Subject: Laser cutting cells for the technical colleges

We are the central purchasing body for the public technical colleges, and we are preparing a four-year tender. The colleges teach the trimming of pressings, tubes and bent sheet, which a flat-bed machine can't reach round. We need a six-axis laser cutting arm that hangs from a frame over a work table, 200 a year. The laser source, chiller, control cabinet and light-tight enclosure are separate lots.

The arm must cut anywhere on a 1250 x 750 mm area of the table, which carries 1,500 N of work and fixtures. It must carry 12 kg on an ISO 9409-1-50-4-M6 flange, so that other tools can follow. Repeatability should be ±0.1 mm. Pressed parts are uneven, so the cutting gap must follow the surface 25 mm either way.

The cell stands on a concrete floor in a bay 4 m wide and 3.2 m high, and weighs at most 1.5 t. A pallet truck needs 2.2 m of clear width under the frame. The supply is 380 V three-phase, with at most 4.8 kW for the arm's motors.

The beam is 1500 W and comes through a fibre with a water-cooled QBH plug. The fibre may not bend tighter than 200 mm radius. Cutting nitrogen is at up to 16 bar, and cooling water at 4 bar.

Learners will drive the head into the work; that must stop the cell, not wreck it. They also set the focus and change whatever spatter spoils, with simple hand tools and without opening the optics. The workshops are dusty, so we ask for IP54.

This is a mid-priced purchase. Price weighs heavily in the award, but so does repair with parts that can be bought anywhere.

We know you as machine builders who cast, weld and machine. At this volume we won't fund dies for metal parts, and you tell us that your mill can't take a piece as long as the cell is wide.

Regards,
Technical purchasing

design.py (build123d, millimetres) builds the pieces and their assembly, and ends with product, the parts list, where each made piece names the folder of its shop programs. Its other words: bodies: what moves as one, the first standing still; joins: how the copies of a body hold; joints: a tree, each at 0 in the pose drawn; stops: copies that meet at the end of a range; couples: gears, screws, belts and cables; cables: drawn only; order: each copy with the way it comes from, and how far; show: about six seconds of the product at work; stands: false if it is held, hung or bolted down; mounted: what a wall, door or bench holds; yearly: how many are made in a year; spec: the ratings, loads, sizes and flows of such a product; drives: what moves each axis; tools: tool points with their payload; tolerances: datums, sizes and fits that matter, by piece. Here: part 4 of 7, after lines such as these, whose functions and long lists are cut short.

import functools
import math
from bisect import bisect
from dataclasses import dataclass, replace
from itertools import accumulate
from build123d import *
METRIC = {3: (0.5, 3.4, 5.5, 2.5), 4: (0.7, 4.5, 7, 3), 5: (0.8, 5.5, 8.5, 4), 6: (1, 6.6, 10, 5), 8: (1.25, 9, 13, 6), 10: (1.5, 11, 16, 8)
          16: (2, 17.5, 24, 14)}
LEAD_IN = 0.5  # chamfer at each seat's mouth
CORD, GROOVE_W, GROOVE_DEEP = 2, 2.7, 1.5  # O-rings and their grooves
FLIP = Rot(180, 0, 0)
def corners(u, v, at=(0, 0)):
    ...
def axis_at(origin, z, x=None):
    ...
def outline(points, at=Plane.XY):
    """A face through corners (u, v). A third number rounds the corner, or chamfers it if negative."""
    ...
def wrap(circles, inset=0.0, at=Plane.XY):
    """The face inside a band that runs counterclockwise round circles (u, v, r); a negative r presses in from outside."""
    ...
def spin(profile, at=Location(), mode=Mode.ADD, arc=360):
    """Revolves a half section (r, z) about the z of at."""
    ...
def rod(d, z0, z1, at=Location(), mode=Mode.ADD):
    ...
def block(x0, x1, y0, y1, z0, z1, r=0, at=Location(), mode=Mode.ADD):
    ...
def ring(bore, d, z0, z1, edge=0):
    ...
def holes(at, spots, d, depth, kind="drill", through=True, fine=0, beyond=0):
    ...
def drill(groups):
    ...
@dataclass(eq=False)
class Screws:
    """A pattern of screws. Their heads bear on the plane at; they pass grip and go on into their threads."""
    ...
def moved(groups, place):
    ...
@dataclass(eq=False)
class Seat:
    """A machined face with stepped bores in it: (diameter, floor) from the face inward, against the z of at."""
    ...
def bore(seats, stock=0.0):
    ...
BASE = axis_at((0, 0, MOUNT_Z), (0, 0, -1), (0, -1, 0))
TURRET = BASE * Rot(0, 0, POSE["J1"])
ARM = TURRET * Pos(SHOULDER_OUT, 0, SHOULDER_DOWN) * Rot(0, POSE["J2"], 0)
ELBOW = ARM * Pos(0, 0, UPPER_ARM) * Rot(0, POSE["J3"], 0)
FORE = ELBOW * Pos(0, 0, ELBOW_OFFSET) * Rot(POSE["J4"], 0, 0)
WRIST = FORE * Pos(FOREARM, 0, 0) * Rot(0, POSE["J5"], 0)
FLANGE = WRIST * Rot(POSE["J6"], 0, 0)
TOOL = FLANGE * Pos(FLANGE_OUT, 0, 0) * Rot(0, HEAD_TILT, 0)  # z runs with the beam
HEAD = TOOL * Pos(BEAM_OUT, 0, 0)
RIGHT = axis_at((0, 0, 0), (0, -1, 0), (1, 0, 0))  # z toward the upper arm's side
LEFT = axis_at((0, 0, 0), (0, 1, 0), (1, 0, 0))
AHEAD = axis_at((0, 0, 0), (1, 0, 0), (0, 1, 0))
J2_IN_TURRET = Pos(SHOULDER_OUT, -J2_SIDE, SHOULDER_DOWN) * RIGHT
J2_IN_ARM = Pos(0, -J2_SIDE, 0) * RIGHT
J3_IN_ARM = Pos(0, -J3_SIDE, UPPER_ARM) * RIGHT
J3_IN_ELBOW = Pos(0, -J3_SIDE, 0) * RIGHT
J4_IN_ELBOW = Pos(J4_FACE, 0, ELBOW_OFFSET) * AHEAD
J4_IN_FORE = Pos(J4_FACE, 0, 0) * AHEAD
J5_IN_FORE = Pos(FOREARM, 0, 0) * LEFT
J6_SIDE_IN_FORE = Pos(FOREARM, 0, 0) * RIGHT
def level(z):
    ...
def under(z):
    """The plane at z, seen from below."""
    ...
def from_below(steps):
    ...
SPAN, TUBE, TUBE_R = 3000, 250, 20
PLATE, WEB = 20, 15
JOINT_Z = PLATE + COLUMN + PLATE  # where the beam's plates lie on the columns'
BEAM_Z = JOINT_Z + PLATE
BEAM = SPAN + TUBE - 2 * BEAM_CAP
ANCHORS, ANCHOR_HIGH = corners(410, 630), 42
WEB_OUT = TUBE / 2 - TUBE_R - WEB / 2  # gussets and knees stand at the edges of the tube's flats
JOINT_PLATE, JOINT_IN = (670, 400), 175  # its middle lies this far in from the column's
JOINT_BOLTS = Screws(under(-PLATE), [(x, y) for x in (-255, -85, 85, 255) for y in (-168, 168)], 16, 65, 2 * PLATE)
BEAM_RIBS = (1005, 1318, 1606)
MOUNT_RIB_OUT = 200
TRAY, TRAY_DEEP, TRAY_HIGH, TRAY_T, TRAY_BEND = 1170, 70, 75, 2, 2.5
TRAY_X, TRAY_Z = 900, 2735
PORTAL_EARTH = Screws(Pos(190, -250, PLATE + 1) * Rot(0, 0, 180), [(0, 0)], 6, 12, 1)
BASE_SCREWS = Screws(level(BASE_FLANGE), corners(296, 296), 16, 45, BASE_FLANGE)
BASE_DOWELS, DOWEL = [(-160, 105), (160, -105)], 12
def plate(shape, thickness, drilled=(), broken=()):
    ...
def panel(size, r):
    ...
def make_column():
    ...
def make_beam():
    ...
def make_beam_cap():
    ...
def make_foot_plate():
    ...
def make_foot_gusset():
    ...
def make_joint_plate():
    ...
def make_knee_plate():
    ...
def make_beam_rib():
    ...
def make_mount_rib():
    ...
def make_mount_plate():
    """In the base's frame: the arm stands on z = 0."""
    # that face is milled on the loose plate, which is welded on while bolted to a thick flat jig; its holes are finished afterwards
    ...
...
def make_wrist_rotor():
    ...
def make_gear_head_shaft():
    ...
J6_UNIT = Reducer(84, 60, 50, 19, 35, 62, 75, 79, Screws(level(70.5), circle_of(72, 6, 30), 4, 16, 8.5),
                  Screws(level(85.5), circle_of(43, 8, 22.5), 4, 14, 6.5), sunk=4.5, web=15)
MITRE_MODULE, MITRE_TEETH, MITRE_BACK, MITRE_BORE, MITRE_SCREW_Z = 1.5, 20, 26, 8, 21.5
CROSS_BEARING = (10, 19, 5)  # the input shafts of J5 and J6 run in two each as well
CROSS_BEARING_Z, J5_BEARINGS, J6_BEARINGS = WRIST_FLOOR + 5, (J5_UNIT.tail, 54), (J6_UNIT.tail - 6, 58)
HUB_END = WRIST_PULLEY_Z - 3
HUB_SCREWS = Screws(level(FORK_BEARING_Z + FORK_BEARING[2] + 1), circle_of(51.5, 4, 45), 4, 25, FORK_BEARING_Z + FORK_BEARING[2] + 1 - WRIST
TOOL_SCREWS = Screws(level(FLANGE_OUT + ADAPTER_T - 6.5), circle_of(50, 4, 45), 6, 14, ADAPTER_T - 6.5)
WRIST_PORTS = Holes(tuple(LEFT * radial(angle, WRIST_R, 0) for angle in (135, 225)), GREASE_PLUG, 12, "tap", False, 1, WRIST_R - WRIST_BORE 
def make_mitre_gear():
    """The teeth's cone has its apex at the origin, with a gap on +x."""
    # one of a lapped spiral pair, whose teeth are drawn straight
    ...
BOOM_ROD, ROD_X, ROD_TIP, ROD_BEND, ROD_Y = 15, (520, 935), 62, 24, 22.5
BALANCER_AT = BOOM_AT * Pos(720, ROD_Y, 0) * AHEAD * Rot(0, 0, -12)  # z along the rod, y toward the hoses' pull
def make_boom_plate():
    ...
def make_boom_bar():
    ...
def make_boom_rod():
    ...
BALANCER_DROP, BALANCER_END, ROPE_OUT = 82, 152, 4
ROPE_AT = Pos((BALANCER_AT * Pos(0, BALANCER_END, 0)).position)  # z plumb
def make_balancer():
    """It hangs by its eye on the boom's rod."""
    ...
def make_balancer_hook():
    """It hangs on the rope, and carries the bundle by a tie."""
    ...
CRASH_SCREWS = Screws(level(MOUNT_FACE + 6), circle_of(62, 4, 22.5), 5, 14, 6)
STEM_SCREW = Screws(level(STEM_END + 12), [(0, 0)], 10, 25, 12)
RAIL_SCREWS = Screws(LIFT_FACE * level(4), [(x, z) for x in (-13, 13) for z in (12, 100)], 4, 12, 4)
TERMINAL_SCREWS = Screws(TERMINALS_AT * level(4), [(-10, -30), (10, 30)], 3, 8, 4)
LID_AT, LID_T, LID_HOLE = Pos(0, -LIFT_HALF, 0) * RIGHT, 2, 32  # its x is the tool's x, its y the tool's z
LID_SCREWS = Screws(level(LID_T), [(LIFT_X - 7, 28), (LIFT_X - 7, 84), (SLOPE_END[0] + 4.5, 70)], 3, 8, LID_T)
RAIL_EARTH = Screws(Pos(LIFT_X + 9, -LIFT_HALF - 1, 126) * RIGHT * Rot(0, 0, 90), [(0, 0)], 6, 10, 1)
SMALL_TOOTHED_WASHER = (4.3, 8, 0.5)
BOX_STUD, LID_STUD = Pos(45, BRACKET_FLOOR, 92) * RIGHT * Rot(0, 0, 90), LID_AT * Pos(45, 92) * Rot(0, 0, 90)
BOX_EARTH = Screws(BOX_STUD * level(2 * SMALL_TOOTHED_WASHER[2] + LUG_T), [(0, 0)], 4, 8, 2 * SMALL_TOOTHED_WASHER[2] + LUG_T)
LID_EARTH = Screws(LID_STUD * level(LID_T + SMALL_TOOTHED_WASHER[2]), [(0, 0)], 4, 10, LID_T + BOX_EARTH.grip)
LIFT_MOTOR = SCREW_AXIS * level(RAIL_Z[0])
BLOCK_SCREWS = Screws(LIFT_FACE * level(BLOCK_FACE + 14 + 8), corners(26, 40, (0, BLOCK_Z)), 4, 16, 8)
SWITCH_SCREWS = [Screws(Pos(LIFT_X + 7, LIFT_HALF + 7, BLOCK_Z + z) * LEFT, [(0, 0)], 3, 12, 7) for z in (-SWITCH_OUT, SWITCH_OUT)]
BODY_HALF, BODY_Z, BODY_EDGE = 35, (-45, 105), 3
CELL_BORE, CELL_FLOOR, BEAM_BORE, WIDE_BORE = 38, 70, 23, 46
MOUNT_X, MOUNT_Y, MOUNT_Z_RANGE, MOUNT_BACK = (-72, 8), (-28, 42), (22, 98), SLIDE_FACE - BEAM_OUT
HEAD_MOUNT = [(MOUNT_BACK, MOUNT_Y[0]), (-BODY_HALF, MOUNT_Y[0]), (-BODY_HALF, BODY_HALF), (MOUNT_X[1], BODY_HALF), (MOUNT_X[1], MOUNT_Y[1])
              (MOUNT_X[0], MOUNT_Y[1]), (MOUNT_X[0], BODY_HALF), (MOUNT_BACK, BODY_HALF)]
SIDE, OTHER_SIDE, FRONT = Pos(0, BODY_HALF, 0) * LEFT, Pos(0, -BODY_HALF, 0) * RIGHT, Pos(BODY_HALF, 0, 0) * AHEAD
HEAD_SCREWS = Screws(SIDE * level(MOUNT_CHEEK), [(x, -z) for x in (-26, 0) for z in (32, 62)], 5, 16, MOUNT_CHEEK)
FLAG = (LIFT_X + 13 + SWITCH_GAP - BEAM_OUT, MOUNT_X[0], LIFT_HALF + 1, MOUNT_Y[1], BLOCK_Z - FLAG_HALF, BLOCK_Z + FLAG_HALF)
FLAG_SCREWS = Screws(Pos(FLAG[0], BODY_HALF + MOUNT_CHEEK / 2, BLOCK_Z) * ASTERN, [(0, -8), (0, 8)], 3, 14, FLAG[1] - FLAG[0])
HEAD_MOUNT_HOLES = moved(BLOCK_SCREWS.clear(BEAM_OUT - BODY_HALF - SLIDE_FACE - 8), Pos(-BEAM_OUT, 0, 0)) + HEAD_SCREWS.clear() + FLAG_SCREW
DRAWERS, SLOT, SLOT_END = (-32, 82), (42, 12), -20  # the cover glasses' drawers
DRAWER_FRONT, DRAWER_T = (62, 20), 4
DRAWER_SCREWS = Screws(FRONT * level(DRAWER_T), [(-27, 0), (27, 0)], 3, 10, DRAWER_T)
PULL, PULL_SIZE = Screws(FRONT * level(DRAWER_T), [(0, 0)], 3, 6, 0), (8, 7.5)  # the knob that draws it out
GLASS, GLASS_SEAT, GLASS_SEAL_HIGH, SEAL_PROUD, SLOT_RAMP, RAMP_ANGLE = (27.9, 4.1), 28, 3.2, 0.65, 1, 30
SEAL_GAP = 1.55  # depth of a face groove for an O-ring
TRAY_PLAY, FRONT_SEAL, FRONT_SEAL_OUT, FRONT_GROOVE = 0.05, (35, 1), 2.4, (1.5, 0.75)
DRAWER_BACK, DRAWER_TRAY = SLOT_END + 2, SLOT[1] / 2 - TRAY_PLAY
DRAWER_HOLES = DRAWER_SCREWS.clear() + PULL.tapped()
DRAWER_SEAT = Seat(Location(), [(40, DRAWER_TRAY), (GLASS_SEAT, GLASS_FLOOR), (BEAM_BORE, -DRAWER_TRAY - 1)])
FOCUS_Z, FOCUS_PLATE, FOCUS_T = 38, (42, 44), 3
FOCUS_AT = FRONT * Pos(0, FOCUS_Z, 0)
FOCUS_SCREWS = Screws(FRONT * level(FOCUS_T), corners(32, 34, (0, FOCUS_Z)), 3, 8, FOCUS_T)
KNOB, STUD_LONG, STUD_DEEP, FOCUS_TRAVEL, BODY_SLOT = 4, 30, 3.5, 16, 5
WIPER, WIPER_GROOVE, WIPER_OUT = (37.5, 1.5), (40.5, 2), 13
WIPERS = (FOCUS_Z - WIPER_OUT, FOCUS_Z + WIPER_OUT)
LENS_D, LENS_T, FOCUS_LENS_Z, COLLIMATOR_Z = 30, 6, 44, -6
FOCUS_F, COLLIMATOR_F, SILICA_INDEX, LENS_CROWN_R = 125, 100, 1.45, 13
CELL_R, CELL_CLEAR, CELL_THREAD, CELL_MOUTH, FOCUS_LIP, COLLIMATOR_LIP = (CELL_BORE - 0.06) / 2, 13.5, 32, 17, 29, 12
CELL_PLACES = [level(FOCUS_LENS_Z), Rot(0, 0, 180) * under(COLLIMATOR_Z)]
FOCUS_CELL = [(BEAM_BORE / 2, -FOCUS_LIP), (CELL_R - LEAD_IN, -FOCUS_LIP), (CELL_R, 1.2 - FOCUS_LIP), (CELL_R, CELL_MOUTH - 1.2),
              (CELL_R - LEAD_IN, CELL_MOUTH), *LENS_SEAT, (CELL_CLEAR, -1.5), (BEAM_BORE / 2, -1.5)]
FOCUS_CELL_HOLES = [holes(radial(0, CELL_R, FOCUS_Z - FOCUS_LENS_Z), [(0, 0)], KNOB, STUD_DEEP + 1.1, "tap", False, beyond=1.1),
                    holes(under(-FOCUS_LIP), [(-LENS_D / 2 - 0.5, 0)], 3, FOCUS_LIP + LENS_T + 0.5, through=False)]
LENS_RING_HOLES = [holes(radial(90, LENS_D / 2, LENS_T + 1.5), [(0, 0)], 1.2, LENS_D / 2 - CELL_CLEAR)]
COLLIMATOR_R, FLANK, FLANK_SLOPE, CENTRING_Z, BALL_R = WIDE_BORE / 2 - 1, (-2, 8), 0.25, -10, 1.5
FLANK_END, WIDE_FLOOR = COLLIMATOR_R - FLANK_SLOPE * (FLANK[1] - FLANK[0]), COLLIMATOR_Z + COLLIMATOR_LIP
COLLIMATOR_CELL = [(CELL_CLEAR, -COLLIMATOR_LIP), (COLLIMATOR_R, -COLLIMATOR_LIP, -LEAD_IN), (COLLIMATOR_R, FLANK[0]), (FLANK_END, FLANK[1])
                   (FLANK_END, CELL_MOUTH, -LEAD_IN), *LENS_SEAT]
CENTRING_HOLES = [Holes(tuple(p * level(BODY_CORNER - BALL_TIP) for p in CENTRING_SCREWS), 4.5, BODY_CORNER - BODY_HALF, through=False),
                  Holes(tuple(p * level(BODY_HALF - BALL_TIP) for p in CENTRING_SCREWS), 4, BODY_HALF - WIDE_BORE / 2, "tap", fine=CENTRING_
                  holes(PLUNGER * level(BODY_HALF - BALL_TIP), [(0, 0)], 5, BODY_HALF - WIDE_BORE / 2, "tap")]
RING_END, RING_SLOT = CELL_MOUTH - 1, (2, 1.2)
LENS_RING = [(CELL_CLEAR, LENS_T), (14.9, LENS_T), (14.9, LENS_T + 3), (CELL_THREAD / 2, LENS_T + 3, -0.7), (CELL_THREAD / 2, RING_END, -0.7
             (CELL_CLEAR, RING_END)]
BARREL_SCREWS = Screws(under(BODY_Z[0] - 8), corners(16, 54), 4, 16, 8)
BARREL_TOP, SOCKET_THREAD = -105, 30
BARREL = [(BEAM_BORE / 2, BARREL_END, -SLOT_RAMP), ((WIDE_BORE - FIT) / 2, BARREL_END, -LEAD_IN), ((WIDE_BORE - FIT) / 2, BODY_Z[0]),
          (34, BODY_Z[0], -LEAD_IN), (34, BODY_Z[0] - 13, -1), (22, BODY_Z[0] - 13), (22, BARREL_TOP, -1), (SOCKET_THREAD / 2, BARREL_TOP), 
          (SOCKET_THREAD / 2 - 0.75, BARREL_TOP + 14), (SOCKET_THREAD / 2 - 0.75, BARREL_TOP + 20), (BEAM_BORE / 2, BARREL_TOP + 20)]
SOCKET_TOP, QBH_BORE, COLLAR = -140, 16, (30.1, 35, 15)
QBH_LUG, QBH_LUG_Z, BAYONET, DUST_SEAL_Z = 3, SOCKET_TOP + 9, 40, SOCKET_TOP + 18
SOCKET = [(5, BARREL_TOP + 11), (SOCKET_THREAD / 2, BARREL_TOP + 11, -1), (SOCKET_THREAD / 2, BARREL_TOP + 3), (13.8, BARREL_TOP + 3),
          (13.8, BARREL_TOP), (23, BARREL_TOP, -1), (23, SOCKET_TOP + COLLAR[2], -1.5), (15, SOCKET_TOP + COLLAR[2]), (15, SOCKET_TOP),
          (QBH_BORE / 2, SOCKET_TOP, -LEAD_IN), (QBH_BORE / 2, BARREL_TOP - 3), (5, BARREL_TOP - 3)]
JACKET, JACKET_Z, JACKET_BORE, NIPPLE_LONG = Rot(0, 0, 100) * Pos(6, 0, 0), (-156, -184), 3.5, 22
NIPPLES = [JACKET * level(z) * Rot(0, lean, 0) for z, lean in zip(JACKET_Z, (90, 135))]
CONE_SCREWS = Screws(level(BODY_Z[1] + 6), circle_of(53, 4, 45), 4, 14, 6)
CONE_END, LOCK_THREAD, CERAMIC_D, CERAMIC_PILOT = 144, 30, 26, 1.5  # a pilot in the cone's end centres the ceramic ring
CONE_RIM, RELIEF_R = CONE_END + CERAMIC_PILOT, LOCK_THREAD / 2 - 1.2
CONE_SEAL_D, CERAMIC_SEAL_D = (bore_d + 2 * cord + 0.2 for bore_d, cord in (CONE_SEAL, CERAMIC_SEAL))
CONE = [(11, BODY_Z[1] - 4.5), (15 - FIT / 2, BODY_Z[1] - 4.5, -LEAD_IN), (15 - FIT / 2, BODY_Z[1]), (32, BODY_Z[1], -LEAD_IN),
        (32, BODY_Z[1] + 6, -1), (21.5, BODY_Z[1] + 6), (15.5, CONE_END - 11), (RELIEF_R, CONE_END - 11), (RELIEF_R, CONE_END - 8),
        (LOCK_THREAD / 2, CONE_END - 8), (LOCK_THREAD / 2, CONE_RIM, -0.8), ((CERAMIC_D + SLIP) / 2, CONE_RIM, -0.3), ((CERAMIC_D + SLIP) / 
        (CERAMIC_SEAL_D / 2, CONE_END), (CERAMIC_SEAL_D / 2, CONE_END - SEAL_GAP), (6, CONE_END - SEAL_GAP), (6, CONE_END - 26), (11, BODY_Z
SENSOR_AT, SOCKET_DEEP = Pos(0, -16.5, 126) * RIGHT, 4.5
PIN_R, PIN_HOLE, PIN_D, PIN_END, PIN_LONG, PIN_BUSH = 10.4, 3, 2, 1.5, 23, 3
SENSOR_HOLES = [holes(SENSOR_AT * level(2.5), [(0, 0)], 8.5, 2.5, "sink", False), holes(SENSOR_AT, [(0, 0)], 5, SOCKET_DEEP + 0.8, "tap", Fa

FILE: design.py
CONE_HOLES = CONE_SCREWS.clear() + SENSOR_HOLES + [holes(level(CONE_END), [(0, -PIN_R)], PIN_HOLE, PIN_LONG, through=False)]
CERAMIC_END, NOZZLE_THREAD, NOZZLE_TIP = 158, 11, 169
LOCK_RING = [(LOCK_THREAD / 2, CONE_END - 7), (17.5, CONE_END - 7, -LEAD_IN), (17.5, CONE_END + 9, -2), (11.4, CONE_END + 9), (11.4, CONE_END + 6),
             (LOCK_THREAD / 2 - 0.75, CONE_END + 6), (LOCK_THREAD / 2 - 0.75, CONE_RIM + 2), (LOCK_THREAD / 2, CONE_RIM + 2)]
NOZZLE = [(3, CERAMIC_END - 7), (NOZZLE_THREAD / 2, CERAMIC_END - 7, -0.7), (NOZZLE_THREAD / 2, CERAMIC_END - 2), (4.7, CERAMIC_END - 2),
          (4.7, CERAMIC_END), (11, CERAMIC_END), (11, CERAMIC_END + 2.5), (1.8, NOZZLE_TIP), (0.75, NOZZLE_TIP), (0.75, NOZZLE_TIP - 3),
          (3, NOZZLE_TIP - 4.35)]
GAS_Z = 94.5
GAS_PORT = holes(OTHER_SIDE, [(0, GAS_Z)], 10, 10, "tap", False, fine=1, beyond=18)
COOLER, COOLER_T = (-35, 5, -42, 6), 16  # x and z, on the left side
COOLER_SCREWS = Screws(SIDE * level(COOLER_T - 6), [(-15, 34), (-15, 16)], 4, 16, COOLER_T - 6)
WATER_PORTS = holes(under(COOLER[2]), [(x, -BODY_HALF - COOLER_T / 2) for x in (-27, -3)], 6, 9, "tap", False, beyond=33)
WATER_PLUG = holes(Pos(COOLER[1], BODY_HALF + COOLER_T / 2, COOLER[3] - 9) * AHEAD, [(0, 0)], 5, 5.2, "tap", False, beyond=27.8)
COOLER_HOLES = COOLER_SCREWS.clear(6) + [WATER_PORTS, WATER_PLUG]
PREAMP_AT, PREAMP_BOX, PREAMP_HIGH, PREAMP_ROOM = OTHER_SIDE * Pos(0, 20, 0), (62, 50), 26, (48, 44)
PREAMP_SECTION, PREAMP_ROOM_SECTION, PREAMP_WALL = panel(PREAMP_BOX, 4), panel(PREAMP_ROOM, 5.5), 3
PREAMP_BOARD, PREAMP_GAP, PREAMP_PLUGS = (44, 38), 4, 14
PREAMP_SCREWS = Screws(level(PREAMP_HIGH), [(-27.5, 0), (27.5, 0)], 3, 35, PREAMP_HIGH)
PREAMP_BOARD_SCREWS = Screws(level(PREAMP_GAP + BOARD_T), [(-17.5, 14.5), (17.5, -14.5)], 3, 12, PREAMP_GAP + BOARD_T)
LEAD_HOLE, LEAD_Z, SENSOR_LEAD = 12, 15, 4  # each lead's plug passes the hole, which a split grommet then closes
PREAMP_HOLES = PREAMP_SCREWS.clear() + [holes(Pos(0, way * PREAMP_BOX[1] / 2, LEAD_Z) * side, [(0, 0)], LEAD_HOLE, PREAMP_WALL)
                                        for way, side in ((1, LEFT), (-1, RIGHT))]
BODY_SEATS = [from_below([(120, BODY_Z[0]), (WIDE_BORE, WIDE_FLOOR), (CELL_BORE, CELL_FLOOR)]),
              Seat(Location(), [(120, BODY_Z[1]), (CONE_SEAL_D, BODY_Z[1] - SEAL_GAP), (30, BODY_Z[1] - 5), (BEAM_BORE, CELL_FLOOR - 2)])]
BODY_HOLES = (HEAD_SCREWS.tapped() + [g for z in DRAWERS for g in DRAWER_SCREWS.moved(level(z)).tapped()] + FOCUS_SCREWS.tapped()
              + BARREL_SCREWS.tapped() + CONE_SCREWS.tapped() + COOLER_SCREWS.tapped()
              + moved(PREAMP_SCREWS.tapped() + PREAMP_BOARD_SCREWS.tapped(), PREAMP_AT) + CENTRING_HOLES + [GAS_PORT])
SEAL_FACE = DRAWERS[1] + SLOT[1] / 2  # where the lower drawer's seal crosses the beam's bore
BODY_SECTION = [(x, y, -BODY_EDGE) for x, y in corners(2 * BODY_HALF, 2 * BODY_HALF)]


def make_head_mount():
    with BuildPart() as mount:
        extrude(outline(HEAD_MOUNT, Plane.XY.offset(MOUNT_Z_RANGE[0])), MOUNT_Z_RANGE[1] - MOUNT_Z_RANGE[0], dir=(0, 0, 1))
        drill(HEAD_MOUNT_HOLES)
    return mount.part


def make_lift_flag():
    with BuildPart() as flag:
        block(*FLAG)
        drill(FLAG_SCREWS.clear())
    return flag.part


def drawer_slot(z, wider=0.0):
    return FRONT * Pos(0, z, 0) * wrap([(way * (SLOT[0] - SLOT[1]) / 2, 0, SLOT[1] / 2) for way in (-1, 1)], -wider)


def focus_slot(width, apart):
    return wrap([(0, -apart / 2, width / 2), (0, apart / 2, width / 2)])


def make_head_body():
    ramp = SLOT_RAMP / math.tan(math.radians(RAMP_ANGLE))
    with BuildPart() as head:
        extrude(outline(BODY_SECTION, Plane.XY.offset(BODY_Z[0])), BODY_Z[1] - BODY_Z[0], dir=(0, 0, 1))
        bore(BODY_SEATS)
        for z in DRAWERS:
            extrude(drawer_slot(z), BODY_HALF - SLOT_END, dir=(-1, 0, 0), mode=Mode.SUBTRACT)
            loft([drawer_slot(z, SLOT_RAMP), Pos(-ramp, 0, 0) * drawer_slot(z)], ruled=True, mode=Mode.SUBTRACT)
            outer, inner = (drawer_slot(z, FRONT_SEAL_OUT + way * FRONT_GROOVE[0] / 2) for way in (1, -1))
            extrude(outer - inner, FRONT_GROOVE[1], dir=(-1, 0, 0), mode=Mode.SUBTRACT)
        spin([(0, SEAL_FACE), (BEAM_BORE / 2 + SLOT_RAMP, SEAL_FACE), (BEAM_BORE / 2, SEAL_FACE + SLOT_RAMP), (0, SEAL_FACE + SLOT_RAMP)],
             mode=Mode.SUBTRACT)
        with Locations(*map(level, WIPERS)):
            Cylinder(WIPER_GROOVE[0] / 2, WIPER_GROOVE[1], mode=Mode.SUBTRACT)
        extrude(FOCUS_AT * focus_slot(BODY_SLOT, FOCUS_TRAVEL), BODY_HALF - CELL_CLEAR, dir=(-1, 0, 0), mode=Mode.SUBTRACT)
        drill(BODY_HOLES)
    return head.part


def make_glass_drawer():
    with BuildPart() as drawer:
        extrude(drawer_slot(0, -TRAY_PLAY), BODY_HALF - DRAWER_BACK, dir=(-1, 0, 0))
        block(BODY_HALF, BODY_HALF + DRAWER_T, -DRAWER_FRONT[0] / 2, DRAWER_FRONT[0] / 2, -DRAWER_FRONT[1] / 2, DRAWER_FRONT[1] / 2)
        bore([DRAWER_SEAT])
        drill(DRAWER_HOLES)
    return drawer.part


def make_drawer_seal():
    """An O-ring, as it lies in its oval groove."""
    way = (Pos(-FRONT_GROOVE[1] / 2, 0, 0) * drawer_slot(0, FRONT_SEAL_OUT)).outer_wire()
    with BuildPart() as seal:
        with BuildSketch(Plane(way @ 0, z_dir=way % 0)):
            Circle(FRONT_SEAL[1] / 2)
        sweep(path=way)
    return seal.part


def make_drawer_pull():
    (d, high), r = PULL_SIZE, PULL.d / 2
    return turned([(0, -PULL.length), (r, -PULL.length, -0.3), (r, 0), (3, 0), (3, high - 2.5), (d / 2, high - 2.5, -0.3), (d / 2, high, -0.3), (0, high)])


def make_focus_plate():
    with BuildPart() as part:
        extrude(panel(FOCUS_PLATE, 4), FOCUS_T, dir=(0, 0, 1))
        extrude(focus_slot(METRIC[KNOB][1], FOCUS_TRAVEL + KNOB - METRIC[KNOB][1]), FOCUS_T, dir=(0, 0, 1), mode=Mode.SUBTRACT)
        drill(FOCUS_SCREWS.moved(FOCUS_AT.inverse()).clear())
    return part.part


def make_focus_knob():
    return turned([(KNOB / 2, 0), (10, 0, -0.8), (10, 6, -0.8), (KNOB / 2, 6)])


def make_cover_glass():
    return turned([(0, 0), (GLASS[0] / 2, 0), (GLASS[0] / 2, GLASS[1]), (0, GLASS[1])])


def make_glass_seal():
    """A cup that is open to the gas; the spring in it is not drawn."""
    inner, outer, high, wall = BEAM_BORE / 2 + 0.4, GLASS_SEAT / 2 + 0.08, GLASS_SEAL_HIGH, 0.7
    return turned([(inner, 0), (outer, 0, -0.2), (outer, high, -0.5), (inner, high, -0.3), (inner, high - wall), (outer - wall, high - wall),
                   (outer - wall, wall), (inner, wall)])


def make_lens(focal):
    radius = (SILICA_INDEX - 1) * focal
    vertex = (0, math.sqrt(radius ** 2 - LENS_CROWN_R ** 2) - radius)
    with BuildPart() as lens:
        with BuildSketch(Plane.XZ):
            with BuildLine():
                Polyline((0, LENS_T), (LENS_D / 2, LENS_T), (LENS_D / 2, 0), (LENS_CROWN_R, 0))
                RadiusArc((LENS_CROWN_R, 0), vertex, radius)
                Line(vertex, (0, LENS_T))
            make_face()
        revolve(axis=Axis.Z)
    return lens.part


def make_focus_cell():
    return turned(FOCUS_CELL, FOCUS_CELL_HOLES)


def make_collimator_cell():
    return turned(COLLIMATOR_CELL)


@functools.cache
def make_ball_screw(d, length):
    """A set screw or a spring plunger with a ball at its tip, which lies at the origin."""
    with BuildPart() as screw:
        with Locations((0, 0, BALL_R)):
            Sphere(BALL_R)
        spin([(0, BALL_R), (d / 2, BALL_R, -0.3), (d / 2, length), (0, length)])
        with BuildSketch(Plane.XY.offset(length)):
            RegularPolygon(d / 4, 6, major_radius=False)
        extrude(amount=-3, mode=Mode.SUBTRACT)
    return screw.part


def make_lens_ring():
    with BuildPart() as part:
        spin(LENS_RING)
        block(-CELL_THREAD, CELL_THREAD, -RING_SLOT[0] / 2, RING_SLOT[0] / 2, RING_END - RING_SLOT[1], RING_END, mode=Mode.SUBTRACT)  # for its key
        drill(LENS_RING_HOLES)
    return part.part


def make_collimator_barrel():
    return turned(BARREL, BARREL_SCREWS.clear(5))


def make_fibre_socket():
    # the two contacts for the plug's interlock rings are not drawn
    half, outer = QBH_LUG / 2 + 0.05, QBH_BORE / 2 + 3
    with BuildPart() as receiver:
        spin(SOCKET)
        spin(ring(QBH_BORE - 1, QBH_BORE + 2 * GROOVE_DEEP, DUST_SEAL_Z - GROOVE_W / 2, DUST_SEAL_Z + GROOVE_W / 2), mode=Mode.SUBTRACT)
        for turn in (0, 180):
            block(0, outer, -half - 0.2, half + 0.2, SOCKET_TOP, QBH_LUG_Z + half, 0, Rot(0, 0, turn + BAYONET), Mode.SUBTRACT)
            revolve(Rot(0, 0, turn - 12) * outline(ring(QBH_BORE - 1, 2 * outer, QBH_LUG_Z - half, QBH_LUG_Z + half), Plane.XZ), Axis.Z, BAYONET + 12,
                    mode=Mode.SUBTRACT)
    return receiver.part


FIBRE_TOP = -245


def make_fibre_plug():
    r = QBH_BORE / 2 - 0.02
    with BuildPart() as plug:
        spin([(0, BARREL_TOP - 3), (r, BARREL_TOP - 3, -0.5), (r, SOCKET_TOP - 4), (11, SOCKET_TOP - 4), (11, -200, -2), (8.5, -200), (6.5, FIBRE_TOP),
              (0, FIBRE_TOP)])
        rod(QBH_LUG, -r - 2.5, r + 2.5, level(QBH_LUG_Z) * AHEAD)
        for nipple in NIPPLES:
            spin([(0, 0), (4, 0), (4, NIPPLE_LONG - 8), (3, NIPPLE_LONG - 8), (3, NIPPLE_LONG, -0.5), (0, NIPPLE_LONG)], nipple)
        for nipple in NIPPLES:
            rod(JACKET_BORE, 0, NIPPLE_LONG, nipple, Mode.SUBTRACT)
        rod(JACKET_BORE + 1, JACKET_Z[0] + 3, JACKET_Z[1] - 3, JACKET, Mode.SUBTRACT)
    return plug.part


def make_nozzle_cone():
    return turned(CONE, CONE_HOLES)


def make_sensor_socket():
    tip = SENSOR_AT.position.Y + PIN_R + PIN_D / 2 - 0.03
    return turned([(0, tip), (0.6, tip), (0.6, -SOCKET_DEEP), (2.5, -SOCKET_DEEP, -0.4), (2.5, 0), (4, 0), (4, 3, -0.4), (3.2, 3),
                   (3.2, 10, -0.4), (0, 10)])


def make_contact_pin():
    end, waist = PIN_END / 2, PIN_D / 2
    return turned([(0, 0.5), (end, 0.5), (end, PIN_BUSH), (waist, PIN_BUSH), (waist, PIN_LONG - PIN_BUSH - 1), (end, PIN_LONG - PIN_BUSH - 1),
                   (end, PIN_LONG, -0.3), (0, PIN_LONG)])


def make_ceramic_ring():
    r = CERAMIC_D / 2
    return turned([(5.5, CONE_END), (r, CONE_END, -0.3), (r, CONE_END + 6), (11, CONE_END + 6), (11, CERAMIC_END), (5.5, CERAMIC_END)])


def make_lock_ring():
    # knurled for the fingers; the knurl is not drawn
    return turned(LOCK_RING)


def make_nozzle():
    return turned(NOZZLE)


def make_cooling_block():
    with BuildPart() as cooler:
        block(COOLER[0], COOLER[1], BODY_HALF, BODY_HALF + COOLER_T, *COOLER[2:])
        drill(COOLER_HOLES)
    return cooler.part


@functools.cache
def make_fitting(thread, hose):
    """A straight push-in fitting."""
    r = hose / 2 + 2.5
    return turned([(thread / 2 - 1.4, -6), (thread / 2, -6, -0.4), (thread / 2, 0), (r, 0), (r, 16, -1), (hose / 2, 16), (hose / 2, 4),
                   (thread / 2 - 1.4, 4)])


def make_preamplifier_housing():
    with BuildPart() as housing:
        extrude(PREAMP_SECTION, PREAMP_HIGH, dir=(0, 0, 1))
        extrude(PREAMP_ROOM_SECTION, PREAMP_HIGH - PREAMP_WALL, dir=(0, 0, 1), mode=Mode.SUBTRACT)
        drill(PREAMP_HOLES)
    return housing.part


def make_lead_grommet():
    # its cut is not drawn
    grip, r, wall = SENSOR_LEAD / 2, LEAD_HOLE / 2, PREAMP_WALL
    return turned([(grip, 1.5), (r + 1.5, 1.5, 0.7), (r + 1.5, 0), (r, 0), (r, -wall), (r + 1, -wall), (r, -wall - 1.5), (grip, -wall - 1.5)])


def make_preamplifier_board():
    return plate(panel(PREAMP_BOARD, -3), BOARD_T, [holes(level(BOARD_T), PREAMP_BOARD_SCREWS.spots, 3.2, BOARD_T)])


# ---------------------------------------------------------------- where everything lies
J2, J3, J4, J5, J6 = TURRET * J2_IN_TURRET, ELBOW * J3_IN_ELBOW, ELBOW * J4_IN_ELBOW, FORE * J5_IN_FORE, WRIST * AHEAD
J2_OUT, J3_OUT, J4_OUT, J5_OUT, J6_OUT = ARM * J2_IN_ARM, ARM * J3_IN_ARM, FORE * J4_IN_FORE, WRIST * LEFT, FLANGE * AHEAD
FAR_SIDE, CROSS = FORE * J6_SIDE_IN_FORE, WRIST * RIGHT
LINES = [FORE * line for line in DRIVE_LINES]
CHEEK_PORTS = [FORE * Pos(CABLE_PORT[0], 0, CABLE_PORT[1]) * side * under(FORK_GAP) for side in (LEFT, RIGHT)]
FORK_PLUGS = [FORE * place * under(-CHEEK_WALL) for g in FORK_TOOLING for place in g.places]
MOTORS = {"J1": TURRET * J1_MOTOR * J1_MOTOR_TURN, "J2": J2 * level(MOTOR_BACK) * J2_MOTOR_TURN, "J3": J3 * level(MOTOR_BACK),
          "J4": J4 * J4_MOTOR * J4_MOTOR_TURN,
          "J5": LINES[0] * WRIST_MOTOR, "J6": LINES[1] * WRIST_MOTOR, "Lift": TOOL * LIFT_MOTOR * Rot(0, 0, 180)}
J1_PINION = TURRET * J1_MOTOR * Rot(0, 0, 180 / J1_PINION_TEETH)  # a tooth in the wheel's gap
J4_PULLEYS = [J4 * J4_BELT * under(J4_PULLEY_Z), J4 * J4_MOTOR * level(J4_MOTOR_Z - J4_PULLEY_Z)]
WRIST_PULLEYS = [LINES[0] * level(WRIST_PULLEY_Z), MOTORS["J5"] * HEAD_SHAFT * level(GEAR_HEAD + 4), CROSS * level(WRIST_PULLEY_Z),
                 MOTORS["J6"] * HEAD_SHAFT * level(GEAR_HEAD + 4)]
J6_INPUT = J6 * Rot(0, 0, 180 / MITRE_TEETH)
GREASE_PLUGS = [at * port * level(-2) for at, ports in ((TURRET, J1_PORTS), (J2, J2_DRAIN), (J2_OUT, HUB_PORT), (J3_OUT, HUB_PORT), (J3, J3_DRAIN),
                                                        (WRIST, WRIST_PORTS)) for port in ports.places]
COUPLERS, ELBOW_GLAND = [TURRET * BOX_LID, ELBOW * POUCH_LID * POUCH_COUPLER], ELBOW * POUCH_LID * POUCH_GLAND.places[0]
CROSS_BEARINGS = [CROSS * level(z) for z in (CROSS_BEARING_Z, HUB_END - CROSS_BEARING[2])]
INPUT_BEARINGS = {"J5": [J5 * level(z) for z in J5_BEARINGS], "J6": [J6 * level(z) for z in J6_BEARINGS]}
BOX_LUGS = [TOOL * at * level(SMALL_TOOTHED_WASHER[2]) for at in (BOX_STUD, LID_STUD * FLIP)]
CELLS = [HEAD * at for at in CELL_PLACES]
SIDES = [Rot(0, 0, 180), Location()]  # left and right half of the portal
COLUMNS = [side * Pos(SPAN / 2, 0, 0) for side in SIDES]
JOINTS = [column * Pos(-JOINT_IN, 0, JOINT_Z) for column in COLUMNS]
JOINT_PLACES = [joint * bolt for joint in JOINTS for bolt in JOINT_BOLTS.places]
TABLE_LEGS = corners(TABLE_SIZE[0] - TABLE_TUBE, TABLE_SIZE[1] - TABLE_TUBE)
RAIL_LEVELS = (TABLE_LEG - TABLE_TUBE / 2, LOW_RAIL)
SHORT_RAILS = [(x, z) for z in RAIL_LEVELS for x, _ in TABLE_LEGS[:2]] + [(x, RAIL_LEVELS[0]) for x in (-340, 0, 340)]  # the last three cross under the top
TABLE_DECK = TABLE_AT * level(TABLE_LEG)
TABLE_STUD, WASHER_T = TABLE_DECK * Pos(*EARTH_SCREW.spots[0]), TOOTHED_WASHER[2]
PLUG_DECK, HATCH_DECK = BASE * PLUG_FACE, BASE * HATCH_AT
BATTERY_DECK = HATCH_DECK * under(-BOARD_GAP) * Rot(0, 0, 90)


def standing(x, y, z, out):
    """A web that stands upright, with its foot at (x, y, z) and its own x along out."""
    return axis_at((x, y, z), Vector(out).cross(Vector(0, 0, 1)), out) * level(-WEB / 2)


SCREWS = {
    "Joint bolt": [JOINT_BOLTS.moved(joint) for joint in JOINTS],
    "Table earth screw": [EARTH_SCREW.moved(TABLE_DECK)],
    "Portal earth screw": [PORTAL_EARTH.moved(COLUMNS[0])],
    "Base screw": [BASE_SCREWS.moved(BASE)],
    "J1 carrier screw": [J1_UNIT.output_screws.moved(BASE)],
    "J1 case screw": [J1_UNIT.case_screws.moved(TURRET)],

    "J1 tube screw": [J1_TUBE_SCREWS.moved(BASE)],
    "Harness pan screw": [PAN_SCREWS.moved(BASE * PAN_AT)],
    "J1 wheel screw": [WHEEL_SCREWS.moved(TURRET * J1_GEARS)],
    "Connector plate screw": [PLUG_PLATE_SCREWS.moved(PLUG_DECK)],
    "Plug screw": [PLUG_SCREWS.moved(PLUG_DECK)],
    "Base earth screw": [BASE_EARTH.moved(PLUG_DECK)],
    "Hatch screw": [HATCH_SCREWS.moved(HATCH_DECK)],
    "Battery board screw": [BATTERY_SCREWS.moved(HATCH_DECK)],
    **{f"{j} motor screw": [BIG_SERVO.screws(30).moved(MOTORS[j])] for j in ("J1", "J2", "J3")},
    **{f"{j} input screw": [INPUT_SCREW.moved(MOTORS[j])] for j in ("J2", "J3")},
    "J2 case screw": [J2_UNIT.case_screws.moved(J2)],
    "J2 carrier screw": [J2_UNIT.output_screws.moved(J2_OUT)],
    "J3 case screw": [J3_UNIT.case_screws.moved(J3)],
    "J3 carrier screw": [J3_UNIT.output_screws.moved(J3_OUT)],
    "Hub cover screw": [hub_cover_screws(J2_UNIT).moved(J2_OUT), hub_cover_screws(J3_UNIT).moved(J3_OUT)],
    "Harness plate screw": [CLAMP_SCREWS.moved(TURRET * CLAMP_AT)],
    "Harness lid screw": [HARNESS_LID_SCREWS.moved(TURRET * BOX_LID)],
    "Coupler screw": [COUPLER_SCREWS.moved(TURRET * BOX_LID)],
    "Pouch lid screw": [POUCH_SCREWS.moved(ELBOW * POUCH_LID)],
    "Pouch coupler screw": [POUCH_COUPLER_SCREWS.moved(ELBOW * POUCH_LID)],
    "Grommet plate screw": [GROMMET_SCREWS.moved(ELBOW * GROMMET_AT)],
    "Boom screw": [BOOM_SCREWS.moved(TURRET * BOOM_AT)],
    "J4 motor screw": [J4_MOTOR_SCREWS.moved(MOTORS["J4"])],
    "J4 case screw": [J4_UNIT.case_screws.moved(J4)],
    "J4 output screw": [J4_UNIT.output_screws.moved(J4_OUT)],
    "Drive tube screw": [DRIVE_TUBE_SCREWS.moved(J4 * J4_BELT)],
    "Guard screw": [GUARD_SCREW.moved(J4 * J4_BELT)],
    "Belt cover screw": [BELT_COVER_SCREWS.moved(J4)],
    "Guide screw": [GUIDE_SCREWS.moved(J4_OUT)],
    "Motor plate screw": [PLATE_SCREWS.moved(line) for line in LINES],
    "Gear head screw": [GEAR_HEAD_SCREWS.moved(line) for line in LINES],
    "Forearm cover screw": [s.moved(FORE) for s in CHEEK_SCREWS],
    "J5 case screw": [J5_UNIT.case_screws.moved(J5)],
    "J5 output screw": [J5_UNIT.output_screws.moved(J5_OUT)],
    "Keeper screw": [KEEPER_SCREWS.moved(FAR_SIDE)],
    "Wrist hub screw": [HUB_SCREWS.moved(CROSS)],
    "J6 case screw": [J6_UNIT.case_screws.moved(J6)],
    "J6 output screw": [J6_UNIT.output_screws.moved(J6_OUT)],
    "Adapter screw": [TOOL_SCREWS.moved(J6_OUT)],
    "Collision mount screw": [CRASH_SCREWS.moved(J6_OUT)],
    "Stem screw": [STEM_SCREW.moved(J6_OUT)],
    "Terminal screw": [TERMINAL_SCREWS.moved(TOOL)],
    "Box earth screw": [BOX_EARTH.moved(TOOL)],
    "Lid earth screw": [LID_EARTH.moved(TOOL)],
    "Rail screw": [RAIL_SCREWS.moved(TOOL)],
    "Rail earth screw": [RAIL_EARTH.moved(TOOL)],
    "Lift motor screw": [LIFT_SERVO.screws(12).moved(MOTORS["Lift"])],
    "Switch screw": [s.moved(TOOL) for s in SWITCH_SCREWS],
    "Head mount screw": [BLOCK_SCREWS.moved(TOOL)],
    "Lid screw": [LID_SCREWS.moved(TOOL * LID_AT)],
    "Flag screw": [FLAG_SCREWS.moved(HEAD)],
    "Head screw": [HEAD_SCREWS.moved(HEAD)],
    "Drawer screw": [DRAWER_SCREWS.moved(HEAD * level(z)) for z in DRAWERS],
    "Focus plate screw": [FOCUS_SCREWS.moved(HEAD)],
    "Barrel screw": [BARREL_SCREWS.moved(HEAD)],
    "Cone screw": [CONE_SCREWS.moved(HEAD)],
    "Cooling block screw": [COOLER_SCREWS.moved(HEAD)],
    "Preamplifier screw": [PREAMP_SCREWS.moved(HEAD * PREAMP_AT)],
    "Preamplifier board screw": [PREAMP_BOARD_SCREWS.moved(HEAD * PREAMP_AT)],
}


def screwed(name):
    return [place * (make_flush_screw if s.flush else make_cap_screw)(s.d, s.length) for s in SCREWS[name] for place in s.places]


def pulley_set_screw(place, teeth, bore_d):
    seat, length = pulley_screw(teeth, bore_d)
    return place * seat * make_set_screw(4, length)


def lay(piece, places):
    return [place * piece for place in places]


if __name__ == "__main__":
    wheel_turn = TURRET * J1_GEARS
    wrist_stator, wrist_rotor, head_shaft, mitre, input_gear = make_wrist_stator(), make_wrist_rotor(), make_gear_head_shaft(), make_mitre_gear(), make_input_gear()
    wrist_motors = [MOTORS["J5"], MOTORS["J6"]]
    anchors = [column * Pos(x, y, 0) for column in COLUMNS for x, y in ANCHORS]
    mitre_screw = axis_at((MITRE_BORE / 2 - FLAT + 6, 0, MITRE_SCREW_Z), (1, 0, 0))
    assembly = Compound(children=[
        *lay(make_column(), [column * level(PLATE) for column in COLUMNS]),  # Column
        *lay(make_foot_plate(), COLUMNS),  # Foot plate
        *lay(make_foot_gusset(), [column * standing(x, way * TUBE / 2, PLATE, (0, way, 0)) for column in COLUMNS for x in (-WEB_OUT, WEB_OUT) for way in (-1, 1)]),  # Foot gusset
        *lay(make_knee_plate(), [column * standing(-TUBE / 2, y, JOINT_Z - PLATE, (-1, 0, 0)) for column in COLUMNS for y in (-WEB_OUT, WEB_OUT)]),  # Knee plate
        *lay(make_joint_plate(), [joint * level(z) for z in (-PLATE, 0) for joint in JOINTS]),  # Joint plate
        Pos(-BEAM / 2, 0, BEAM_Z + TUBE / 2) * AHEAD * make_beam(),  # Beam-1
        *lay(make_beam_cap(), [side * Pos(BEAM / 2, 0, BEAM_Z + TUBE / 2) * AHEAD for side in SIDES]),  # Beam cap
        *lay(make_beam_rib(), [side * standing(x, way * TUBE / 2, BEAM_Z, (0, way, 0)) for side in SIDES for x in BEAM_RIBS for way in (-1, 1)]),  # Beam rib
        *lay(make_mount_rib(), [side * standing(MOUNT_RIB_OUT, way * TUBE / 2, BEAM_Z, (0, way, 0)) for side in SIDES for way in (-1, 1)]),  # Mount rib
        BASE * make_mount_plate(),  # Mount plate-1
        *lay(make_cable_tray(), [Pos(x, -(TUBE + TRAY_DEEP) / 2, TRAY_Z) for x in (-TRAY_X, TRAY_X)]),  # Cable tray
        *screwed("Joint bolt"),  # Joint bolt
        *lay(make_ring(17, 30, 3), [bolt * under(-2 * PLATE) for bolt in JOINT_PLACES]),  # Joint washer
        *lay(make_nut(16), [bolt * under(-2 * PLATE - 3) for bolt in JOINT_PLACES]),  # Joint nut
        *lay(make_anchor(), anchors),  # Anchor
        *lay(make_ring(17, 30, 3), [anchor * level(PLATE) for anchor in anchors]),  # Anchor washer
        *lay(make_nut(16), [anchor * level(PLATE + 3) for anchor in anchors]),  # Anchor nut
        *lay(make_pendant_peg(), [PENDANT * Pos(*peg) for peg in PEGS]),  # Pendant peg
        PENDANT * make_pendant(),  # Teach pendant-1
        PENDANT * make_pendant_screen(),  # Pendant screen-1
        PENDANT * Pos(*STOP_BUTTON, PENDANT_FRONT) * make_stop_button(),  # Emergency stop button-1
        PENDANT * Pos(*KEY_SWITCH, PENDANT_FRONT) * make_key_switch(),  # Key switch-1
        PENDANT * ENABLING_SWITCH * make_enabling_switch(),  # Enabling switch-1
        *lay(make_table_leg(), [TABLE_AT * Pos(*leg) for leg in TABLE_LEGS]),  # Table leg
        *lay(make_long_rail(), [TABLE_AT * Pos(-LONG_RAIL / 2, y, z) * AHEAD for z in RAIL_LEVELS for _, y in TABLE_LEGS[1:3]]),  # Long rail
        *lay(make_short_rail(), [TABLE_AT * Pos(x, -SHORT_RAIL / 2, z) * LEFT for x, z in SHORT_RAILS]),  # Short rail
        TABLE_DECK * make_table_top(),  # Table top-1
        *lay(make_cable_lug(), [TABLE_STUD * level(TABLE_TOP + WASHER_T), PLUG_DECK * Pos(*BASE_EARTH.spots[0], PLUG_PLATE_T) * Rot(0, 0, 90)]),  # Earth lug
        *screwed("Table earth screw"),  # Table earth screw
        *lay(make_ring(*TOOTHED_WASHER), [TABLE_STUD * level(z) for z in (TABLE_TOP, -WASHER_T)]),  # Toothed washer
        *lay(make_nut(6), [TABLE_STUD * under(-WASHER_T), PLUG_DECK * Pos(*BASE_EARTH.spots[0]) * FLIP]),  # Earth nut

        BASE * make_base(),  # Base-1
        BASE * VENT.places[0] * level(-2) * make_set_screw(VENT_PLUG, VENT_PLUG_LONG),  # Vent plug-1
        *screwed("Base screw"),  # Base screw
        *lay(make_dowel(DOWEL, 30), [BASE * Pos(*spot, -18) for spot in BASE_DOWELS]),  # Base dowel
        PLUG_DECK * make_connector_plate(),  # Connector plate-1
        *screwed("Connector plate screw"),  # Connector plate screw
        PLUG_DECK * Pos(*PLUGS[0], PLUG_PLATE_T) * make_base_plug(),  # Base plug-1
        PLUG_DECK * Pos(*PLUGS[1], PLUG_PLATE_T) * make_base_plug(),  # Signal plug-1
        *screwed("Plug screw"),  # Plug screw
        *screwed("Base earth screw"),  # Base earth screw
        HATCH_DECK * make_battery_hatch(),  # Battery hatch-1
        *screwed("Hatch screw"),  # Hatch screw
        BATTERY_DECK * make_battery_board(),  # Battery board-1
        *lay(make_ring(3.2, 6, BOARD_GAP), [HATCH_DECK * Pos(*spot, -BOARD_GAP) for spot in BATTERY_SCREWS.spots]),  # Battery board spacer
        *screwed("Battery board screw"),  # Battery board screw
        BASE * make_j1_cable_tube(),  # J1 cable tube-1
        *screwed("J1 tube screw"),  # J1 tube screw
        BASE * PAN_AT * make_harness_pan(),  # Harness pan-1
        *screwed("Harness pan screw"),  # Harness pan screw
        BASE * make_reducer_output(J1_UNIT),  # J1 reducer carrier-1
        *screwed("J1 carrier screw"),  # J1 carrier screw
        TURRET * make_reducer_case(J1_UNIT),  # J1 reducer case-1
        *screwed("J1 case screw"),  # J1 case screw
        TURRET * level(J1_UNIT.seal_z) * make_o_ring(*spigot_seal(J1_UNIT.spigot)),  # J1 O-ring-1
        BASE * level(J1_UNIT.face_seal_z) * make_o_ring(J1_UNIT.sealed, CORD),  # J1 carrier O-ring-1
        BASE * level(TUBE_SEAL_Z) * make_o_ring(*spigot_seal(J1_SEAL[0])),  # J1 tube O-ring-1
        wheel_turn * make_centre_gear(),  # J1 centre gear-1
        wheel_turn * make_j1_wheel(),  # J1 wheel-1
        *screwed("J1 wheel screw"),  # J1 wheel screw
        TURRET * level(J1_BEARING_Z) * make_bearing_ring(*J1_BEARING, False),  # J1 bearing inner ring-1
        TURRET * level(J1_BEARING_Z) * make_bearing_ring(*J1_BEARING, True),  # J1 bearing outer ring-1
        TURRET * level(J1_SEAL_Z) * make_ring(J1_SEAL[0] - 0.4, J1_SEAL[1] + 0.25, J1_SEAL[2], 0.5),  # J1 lip seal-1
        J1_PINION * make_j1_pinion(),  # J1 pinion-1
        J1_PINION * axis_at((KEY_TOP + 5, 0, PINION_SCREW_Z), (1, 0, 0)) * make_set_screw(5, 5),  # Pinion set screw-1
        TURRET * make_turret(),  # Turret-1
        TURRET * make_turret_seal(),  # Turret seal-1
        TURRET * EYE_AT * make_eye_bolt(),  # Eye bolt-1
        TURRET * Pos(STOP_R, 0, SKIRT_Z - J1_BUFFER_LONG) * make_dowel(STOP_PIN, STOP_PIN_DEEP + J1_BUFFER_LONG),  # J1 stop pin-1
        TURRET * Pos(STOP_R, 0, SKIRT_Z - J1_BUFFER_LONG) * make_ring(STOP_PIN - 0.5, BUFFER, J1_BUFFER_LONG, 0.5),  # J1 buffer-1
        *lay(make_ring(J2_POST - 1.5, J2_BUFFER, J2_BUFFER_LONG, 1), [J2 * Pos(*post, HUB_GAP) for post in J2_POSTS]),  # J2 buffer
        TURRET * BOX_LID * make_harness_lid(),  # Harness lid-1
        *screwed("Harness lid screw"),  # Harness lid screw
        *lay(make_harness_coupler(), COUPLERS),  # Harness coupler
        *screwed("Coupler screw"),  # Coupler screw
        TURRET * CLAMP_AT * make_harness_plate(),  # Harness plate-1
        TURRET * REEL_AT * make_harness_reel(),  # Harness reel-1
        TURRET * REEL_AT * level(TURRET_DECK) * make_harness_bush(),  # Harness bush-1
        *screwed("Harness plate screw"),  # Harness plate screw
        *lay(make_conduit_gland(), [TURRET * CONDUIT_AT, ELBOW_GLAND]),  # Conduit gland
        *lay(make_stator(BIG_SERVO), [MOTORS["J1"], MOTORS["J2"]]),  # Main motor stator
        *lay(make_rotor(BIG_SERVO), [J1_PINION, MOTORS["J2"]]),  # Main motor rotor
        *lay(make_brake(BIG_SERVO), [MOTORS["J1"], MOTORS["J2"]]),  # Main motor brake
        *lay(make_encoder(BIG_SERVO), [MOTORS["J1"], MOTORS["J2"]]),  # Main motor encoder
        *lay(make_o_ring(*MOTOR_SEAL), [MOTORS[j] * level(GROOVE_DEEP / 2) for j in ("J1", "J2", "J3")]),  # Motor O-ring
        *screwed("J1 motor screw"),  # J1 motor screw
        *screwed("J2 motor screw"),  # J2 motor screw
        MOTORS["J2"] * input_gear,  # J2 input gear-1
        *screwed("J2 input screw"),  # J2 input screw
        J2 * make_reducer_case(J2_UNIT),  # J2 reducer case-1
        J2 * level(J2_UNIT.seal_z) * make_o_ring(*spigot_seal(J2_UNIT.spigot)),  # J2 O-ring-1
        *screwed("J2 case screw"),  # J2 case screw
        TURRET * BOOM_AT * make_boom_plate(),  # Boom plate-1
        *screwed("Boom screw"),  # Boom screw
        TURRET * BOOM_AT * make_boom_bar(),  # Boom bar-1
        TURRET * BOOM_AT * Pos(0, ROD_Y, 0) * make_boom_rod(),  # Boom rod-1
        TURRET * BALANCER_AT * make_balancer(),  # Spring balancer-1
        TURRET * ROPE_AT * level(ROPE_OUT) * make_balancer_hook(),  # Balancer hook-1

        ARM * make_upper_arm(),  # Upper arm-1
        J2_OUT * make_reducer_output(J2_UNIT),  # J2 reducer carrier-1
        *lay(make_ring(10.5, 20, 2), [J2_OUT * Pos(*s, HUB_WALL) for s in J2_UNIT.output_screws.spots]),  # J2 carrier washer
        *screwed("J2 carrier screw"),  # J2 carrier screw
        J3_OUT * make_reducer_output(J3_UNIT),  # J3 reducer carrier-1
        *lay(make_ring(8.4, 16, 1.6), [J3_OUT * Pos(*s, HUB_WALL) for s in J3_UNIT.output_screws.spots]),  # J3 carrier washer
        *screwed("J3 carrier screw"),  # J3 carrier screw
        *lay(make_o_ring(J2_UNIT.sealed, CORD), [hub * level(J2_UNIT.face_seal_z) for hub in (J2_OUT, J3_OUT)]),  # Carrier O-ring
        *lay(make_set_screw(GREASE_PLUG, GREASE_PLUG_LONG), GREASE_PLUGS),  # Grease plug
        J2_OUT * make_shoulder_cover(),  # Shoulder cover-1
        J3_OUT * make_elbow_cover(),  # Elbow cover-1
        *screwed("Hub cover screw"),  # Hub cover screw

        ELBOW * make_elbow(),  # Elbow-1
        J3 * make_reducer_case(J3_UNIT),  # J3 reducer case-1
        J3 * level(J3_UNIT.seal_z) * make_o_ring(*spigot_seal(J3_UNIT.spigot)),  # J3 O-ring-1
        *screwed("J3 case screw"),  # J3 case screw
        *lay(make_dowel(STOP_PIN, STOP_PIN_DEEP + J3_BUFFER_LONG), [J3 * Pos(*pin, -STOP_PIN_DEEP) for pin in J3_PINS]),  # J3 stop pin
        *lay(make_ring(STOP_PIN - 0.5, BUFFER, J3_BUFFER_LONG, 0.5), [J3 * Pos(*pin) for pin in J3_PINS]),  # J3 buffer
        MOTORS["J3"] * make_stator(ELBOW_SERVO),  # J3 motor stator-1
        MOTORS["J3"] * make_rotor(ELBOW_SERVO),  # J3 motor rotor-1
        MOTORS["J3"] * make_brake(ELBOW_SERVO),  # J3 motor brake-1
        MOTORS["J3"] * make_encoder(ELBOW_SERVO),  # J3 motor encoder-1
        *screwed("J3 motor screw"),  # J3 motor screw
        MOTORS["J3"] * input_gear,  # J3 input gear-1
        *screwed("J3 input screw"),  # J3 input screw
        ELBOW * POUCH_LID * make_pouch_lid(),  # Pouch lid-1
        *screwed("Pouch lid screw"),  # Pouch lid screw
        *screwed("Pouch coupler screw"),  # Pouch coupler screw
        ELBOW * GROMMET_AT * make_grommet_plate(),  # Grommet plate-1
        *screwed("Grommet plate screw"),  # Grommet plate screw
        ELBOW * GROMMET_AT * level(GROMMET_PLATE_T) * make_panel_grommet(GROMMET_HOLE, GROMMET_PLATE_T, ELBOW_LEADS),  # Grommet-1
        MOTORS["J4"] * make_stator(ROLL_SERVO),  # J4 motor stator-1
        J4 * J4_MOTOR * make_rotor(ROLL_SERVO),  # J4 motor rotor-1
        MOTORS["J4"] * make_brake(ROLL_SERVO),  # J4 motor brake-1
        MOTORS["J4"] * make_encoder(ROLL_SERVO),  # J4 motor encoder-1
        MOTORS["J4"] * level(J4_WEB) * make_nut_plate(),  # Nut plate-1
        *screwed("J4 motor screw"),  # J4 motor screw
        J4 * make_reducer_case(J4_UNIT),  # J4 reducer case-1

        J4 * level(J4_UNIT.seal_z) * make_o_ring(*spigot_seal(J4_UNIT.spigot)),  # J4 O-ring-1
        *screwed("J4 case screw"),  # J4 case screw
        J4 * make_tube_shield(),  # Tube shield-1
        J4 * J4_BELT * make_j4_input(),  # J4 wave generator-1
        J4 * J4_BELT * make_drive_tube(),  # Drive tube-1
        *screwed("Drive tube screw"),  # Drive tube screw
        J4 * level(J4_RECESS) * make_bearing_ring(*J4_BEARING, False),  # J4 bearing inner ring-1
        J4 * level(J4_RECESS) * make_bearing_ring(*J4_BEARING, True),  # J4 bearing outer ring-1
        J4_PULLEYS[0] * make_pulley(J4_TEETH[0], J4_BEARING[0]),  # J4 pulley-1
        J4_PULLEYS[1] * make_pulley(J4_TEETH[1], ROLL_SERVO.shaft),  # J4 motor pulley-1
        pulley_set_screw(J4_PULLEYS[0], J4_TEETH[0], J4_BEARING[0]),  # Short set screw-1
        pulley_set_screw(J4_PULLEYS[1], J4_TEETH[1], ROLL_SERVO.shaft),  # Set screw-1
        J4_PULLEYS[0] * make_belt(*J4_TEETH, J4_APART),  # J4 belt-1
        J4 * J4_BELT * make_lead_guard(),  # Lead guard-1
        *screwed("Guard screw"),  # Guard screw
        J4 * under(J4_REAR) * make_belt_cover(),  # Belt cover-1
        *screwed("Belt cover screw"),  # Belt cover screw

        FORE * make_forearm(),  # Forearm-1
        J4_OUT * make_j4_output(),  # J4 reducer output-1
        J4_OUT * Pos(*ROOT_PIN_AT, J4_UNIT.face - ROOT_PIN_DEEP) * make_dowel(ROOT_PIN, 2 * ROOT_PIN_DEEP),  # Root dowel-1
        J4_OUT * level(ROOT_WALL) * make_root_ring(),  # Root ring-1
        *screwed("J4 output screw"),  # J4 output screw
        J4_OUT * make_cable_guide(),  # Cable guide-1
        J4_OUT * level(GUIDE_LIP) * make_panel_grommet(PORT_HOLE, GUIDE_LIP_T, GUIDE_LEADS),  # Guide grommet-1
        *screwed("Guide screw"),  # Guide screw
        *lay(make_panel_grommet(PORT_HOLE, CHEEK_WALL, CHEEK_LEADS), CHEEK_PORTS),  # Cheek grommet
        *lay(make_blanking_plug(), FORK_PLUGS),  # Blanking plug
        *lay(wrist_stator, wrist_motors),  # Wrist motor stator
        *lay(wrist_rotor, wrist_motors),  # Wrist motor rotor
        *lay(make_brake(WRIST_SERVO), wrist_motors),  # Wrist motor brake
        *lay(make_encoder(WRIST_SERVO), [MOTORS[j] * turn for j, turn in WRIST_PLUGS.items()]),  # Wrist motor encoder
        *lay(head_shaft, [m * HEAD_SHAFT for m in wrist_motors]),  # Gear head shaft
        *lay(make_motor_plate(), LINES),  # Motor plate
        *screwed("Motor plate screw"),  # Motor plate screw
        *screwed("Gear head screw"),  # Gear head screw
        *lay(make_pulley(WRIST_TEETH, WRIST_SHAFT), WRIST_PULLEYS),  # Wrist pulley
        *[pulley_set_screw(place, WRIST_TEETH, WRIST_SHAFT) for place in WRIST_PULLEYS],  # Set screw
        *lay(make_belt(WRIST_TEETH, WRIST_TEETH, WRIST_APART), [line * level(WRIST_PULLEY_Z) for line in LINES]),  # Wrist belt
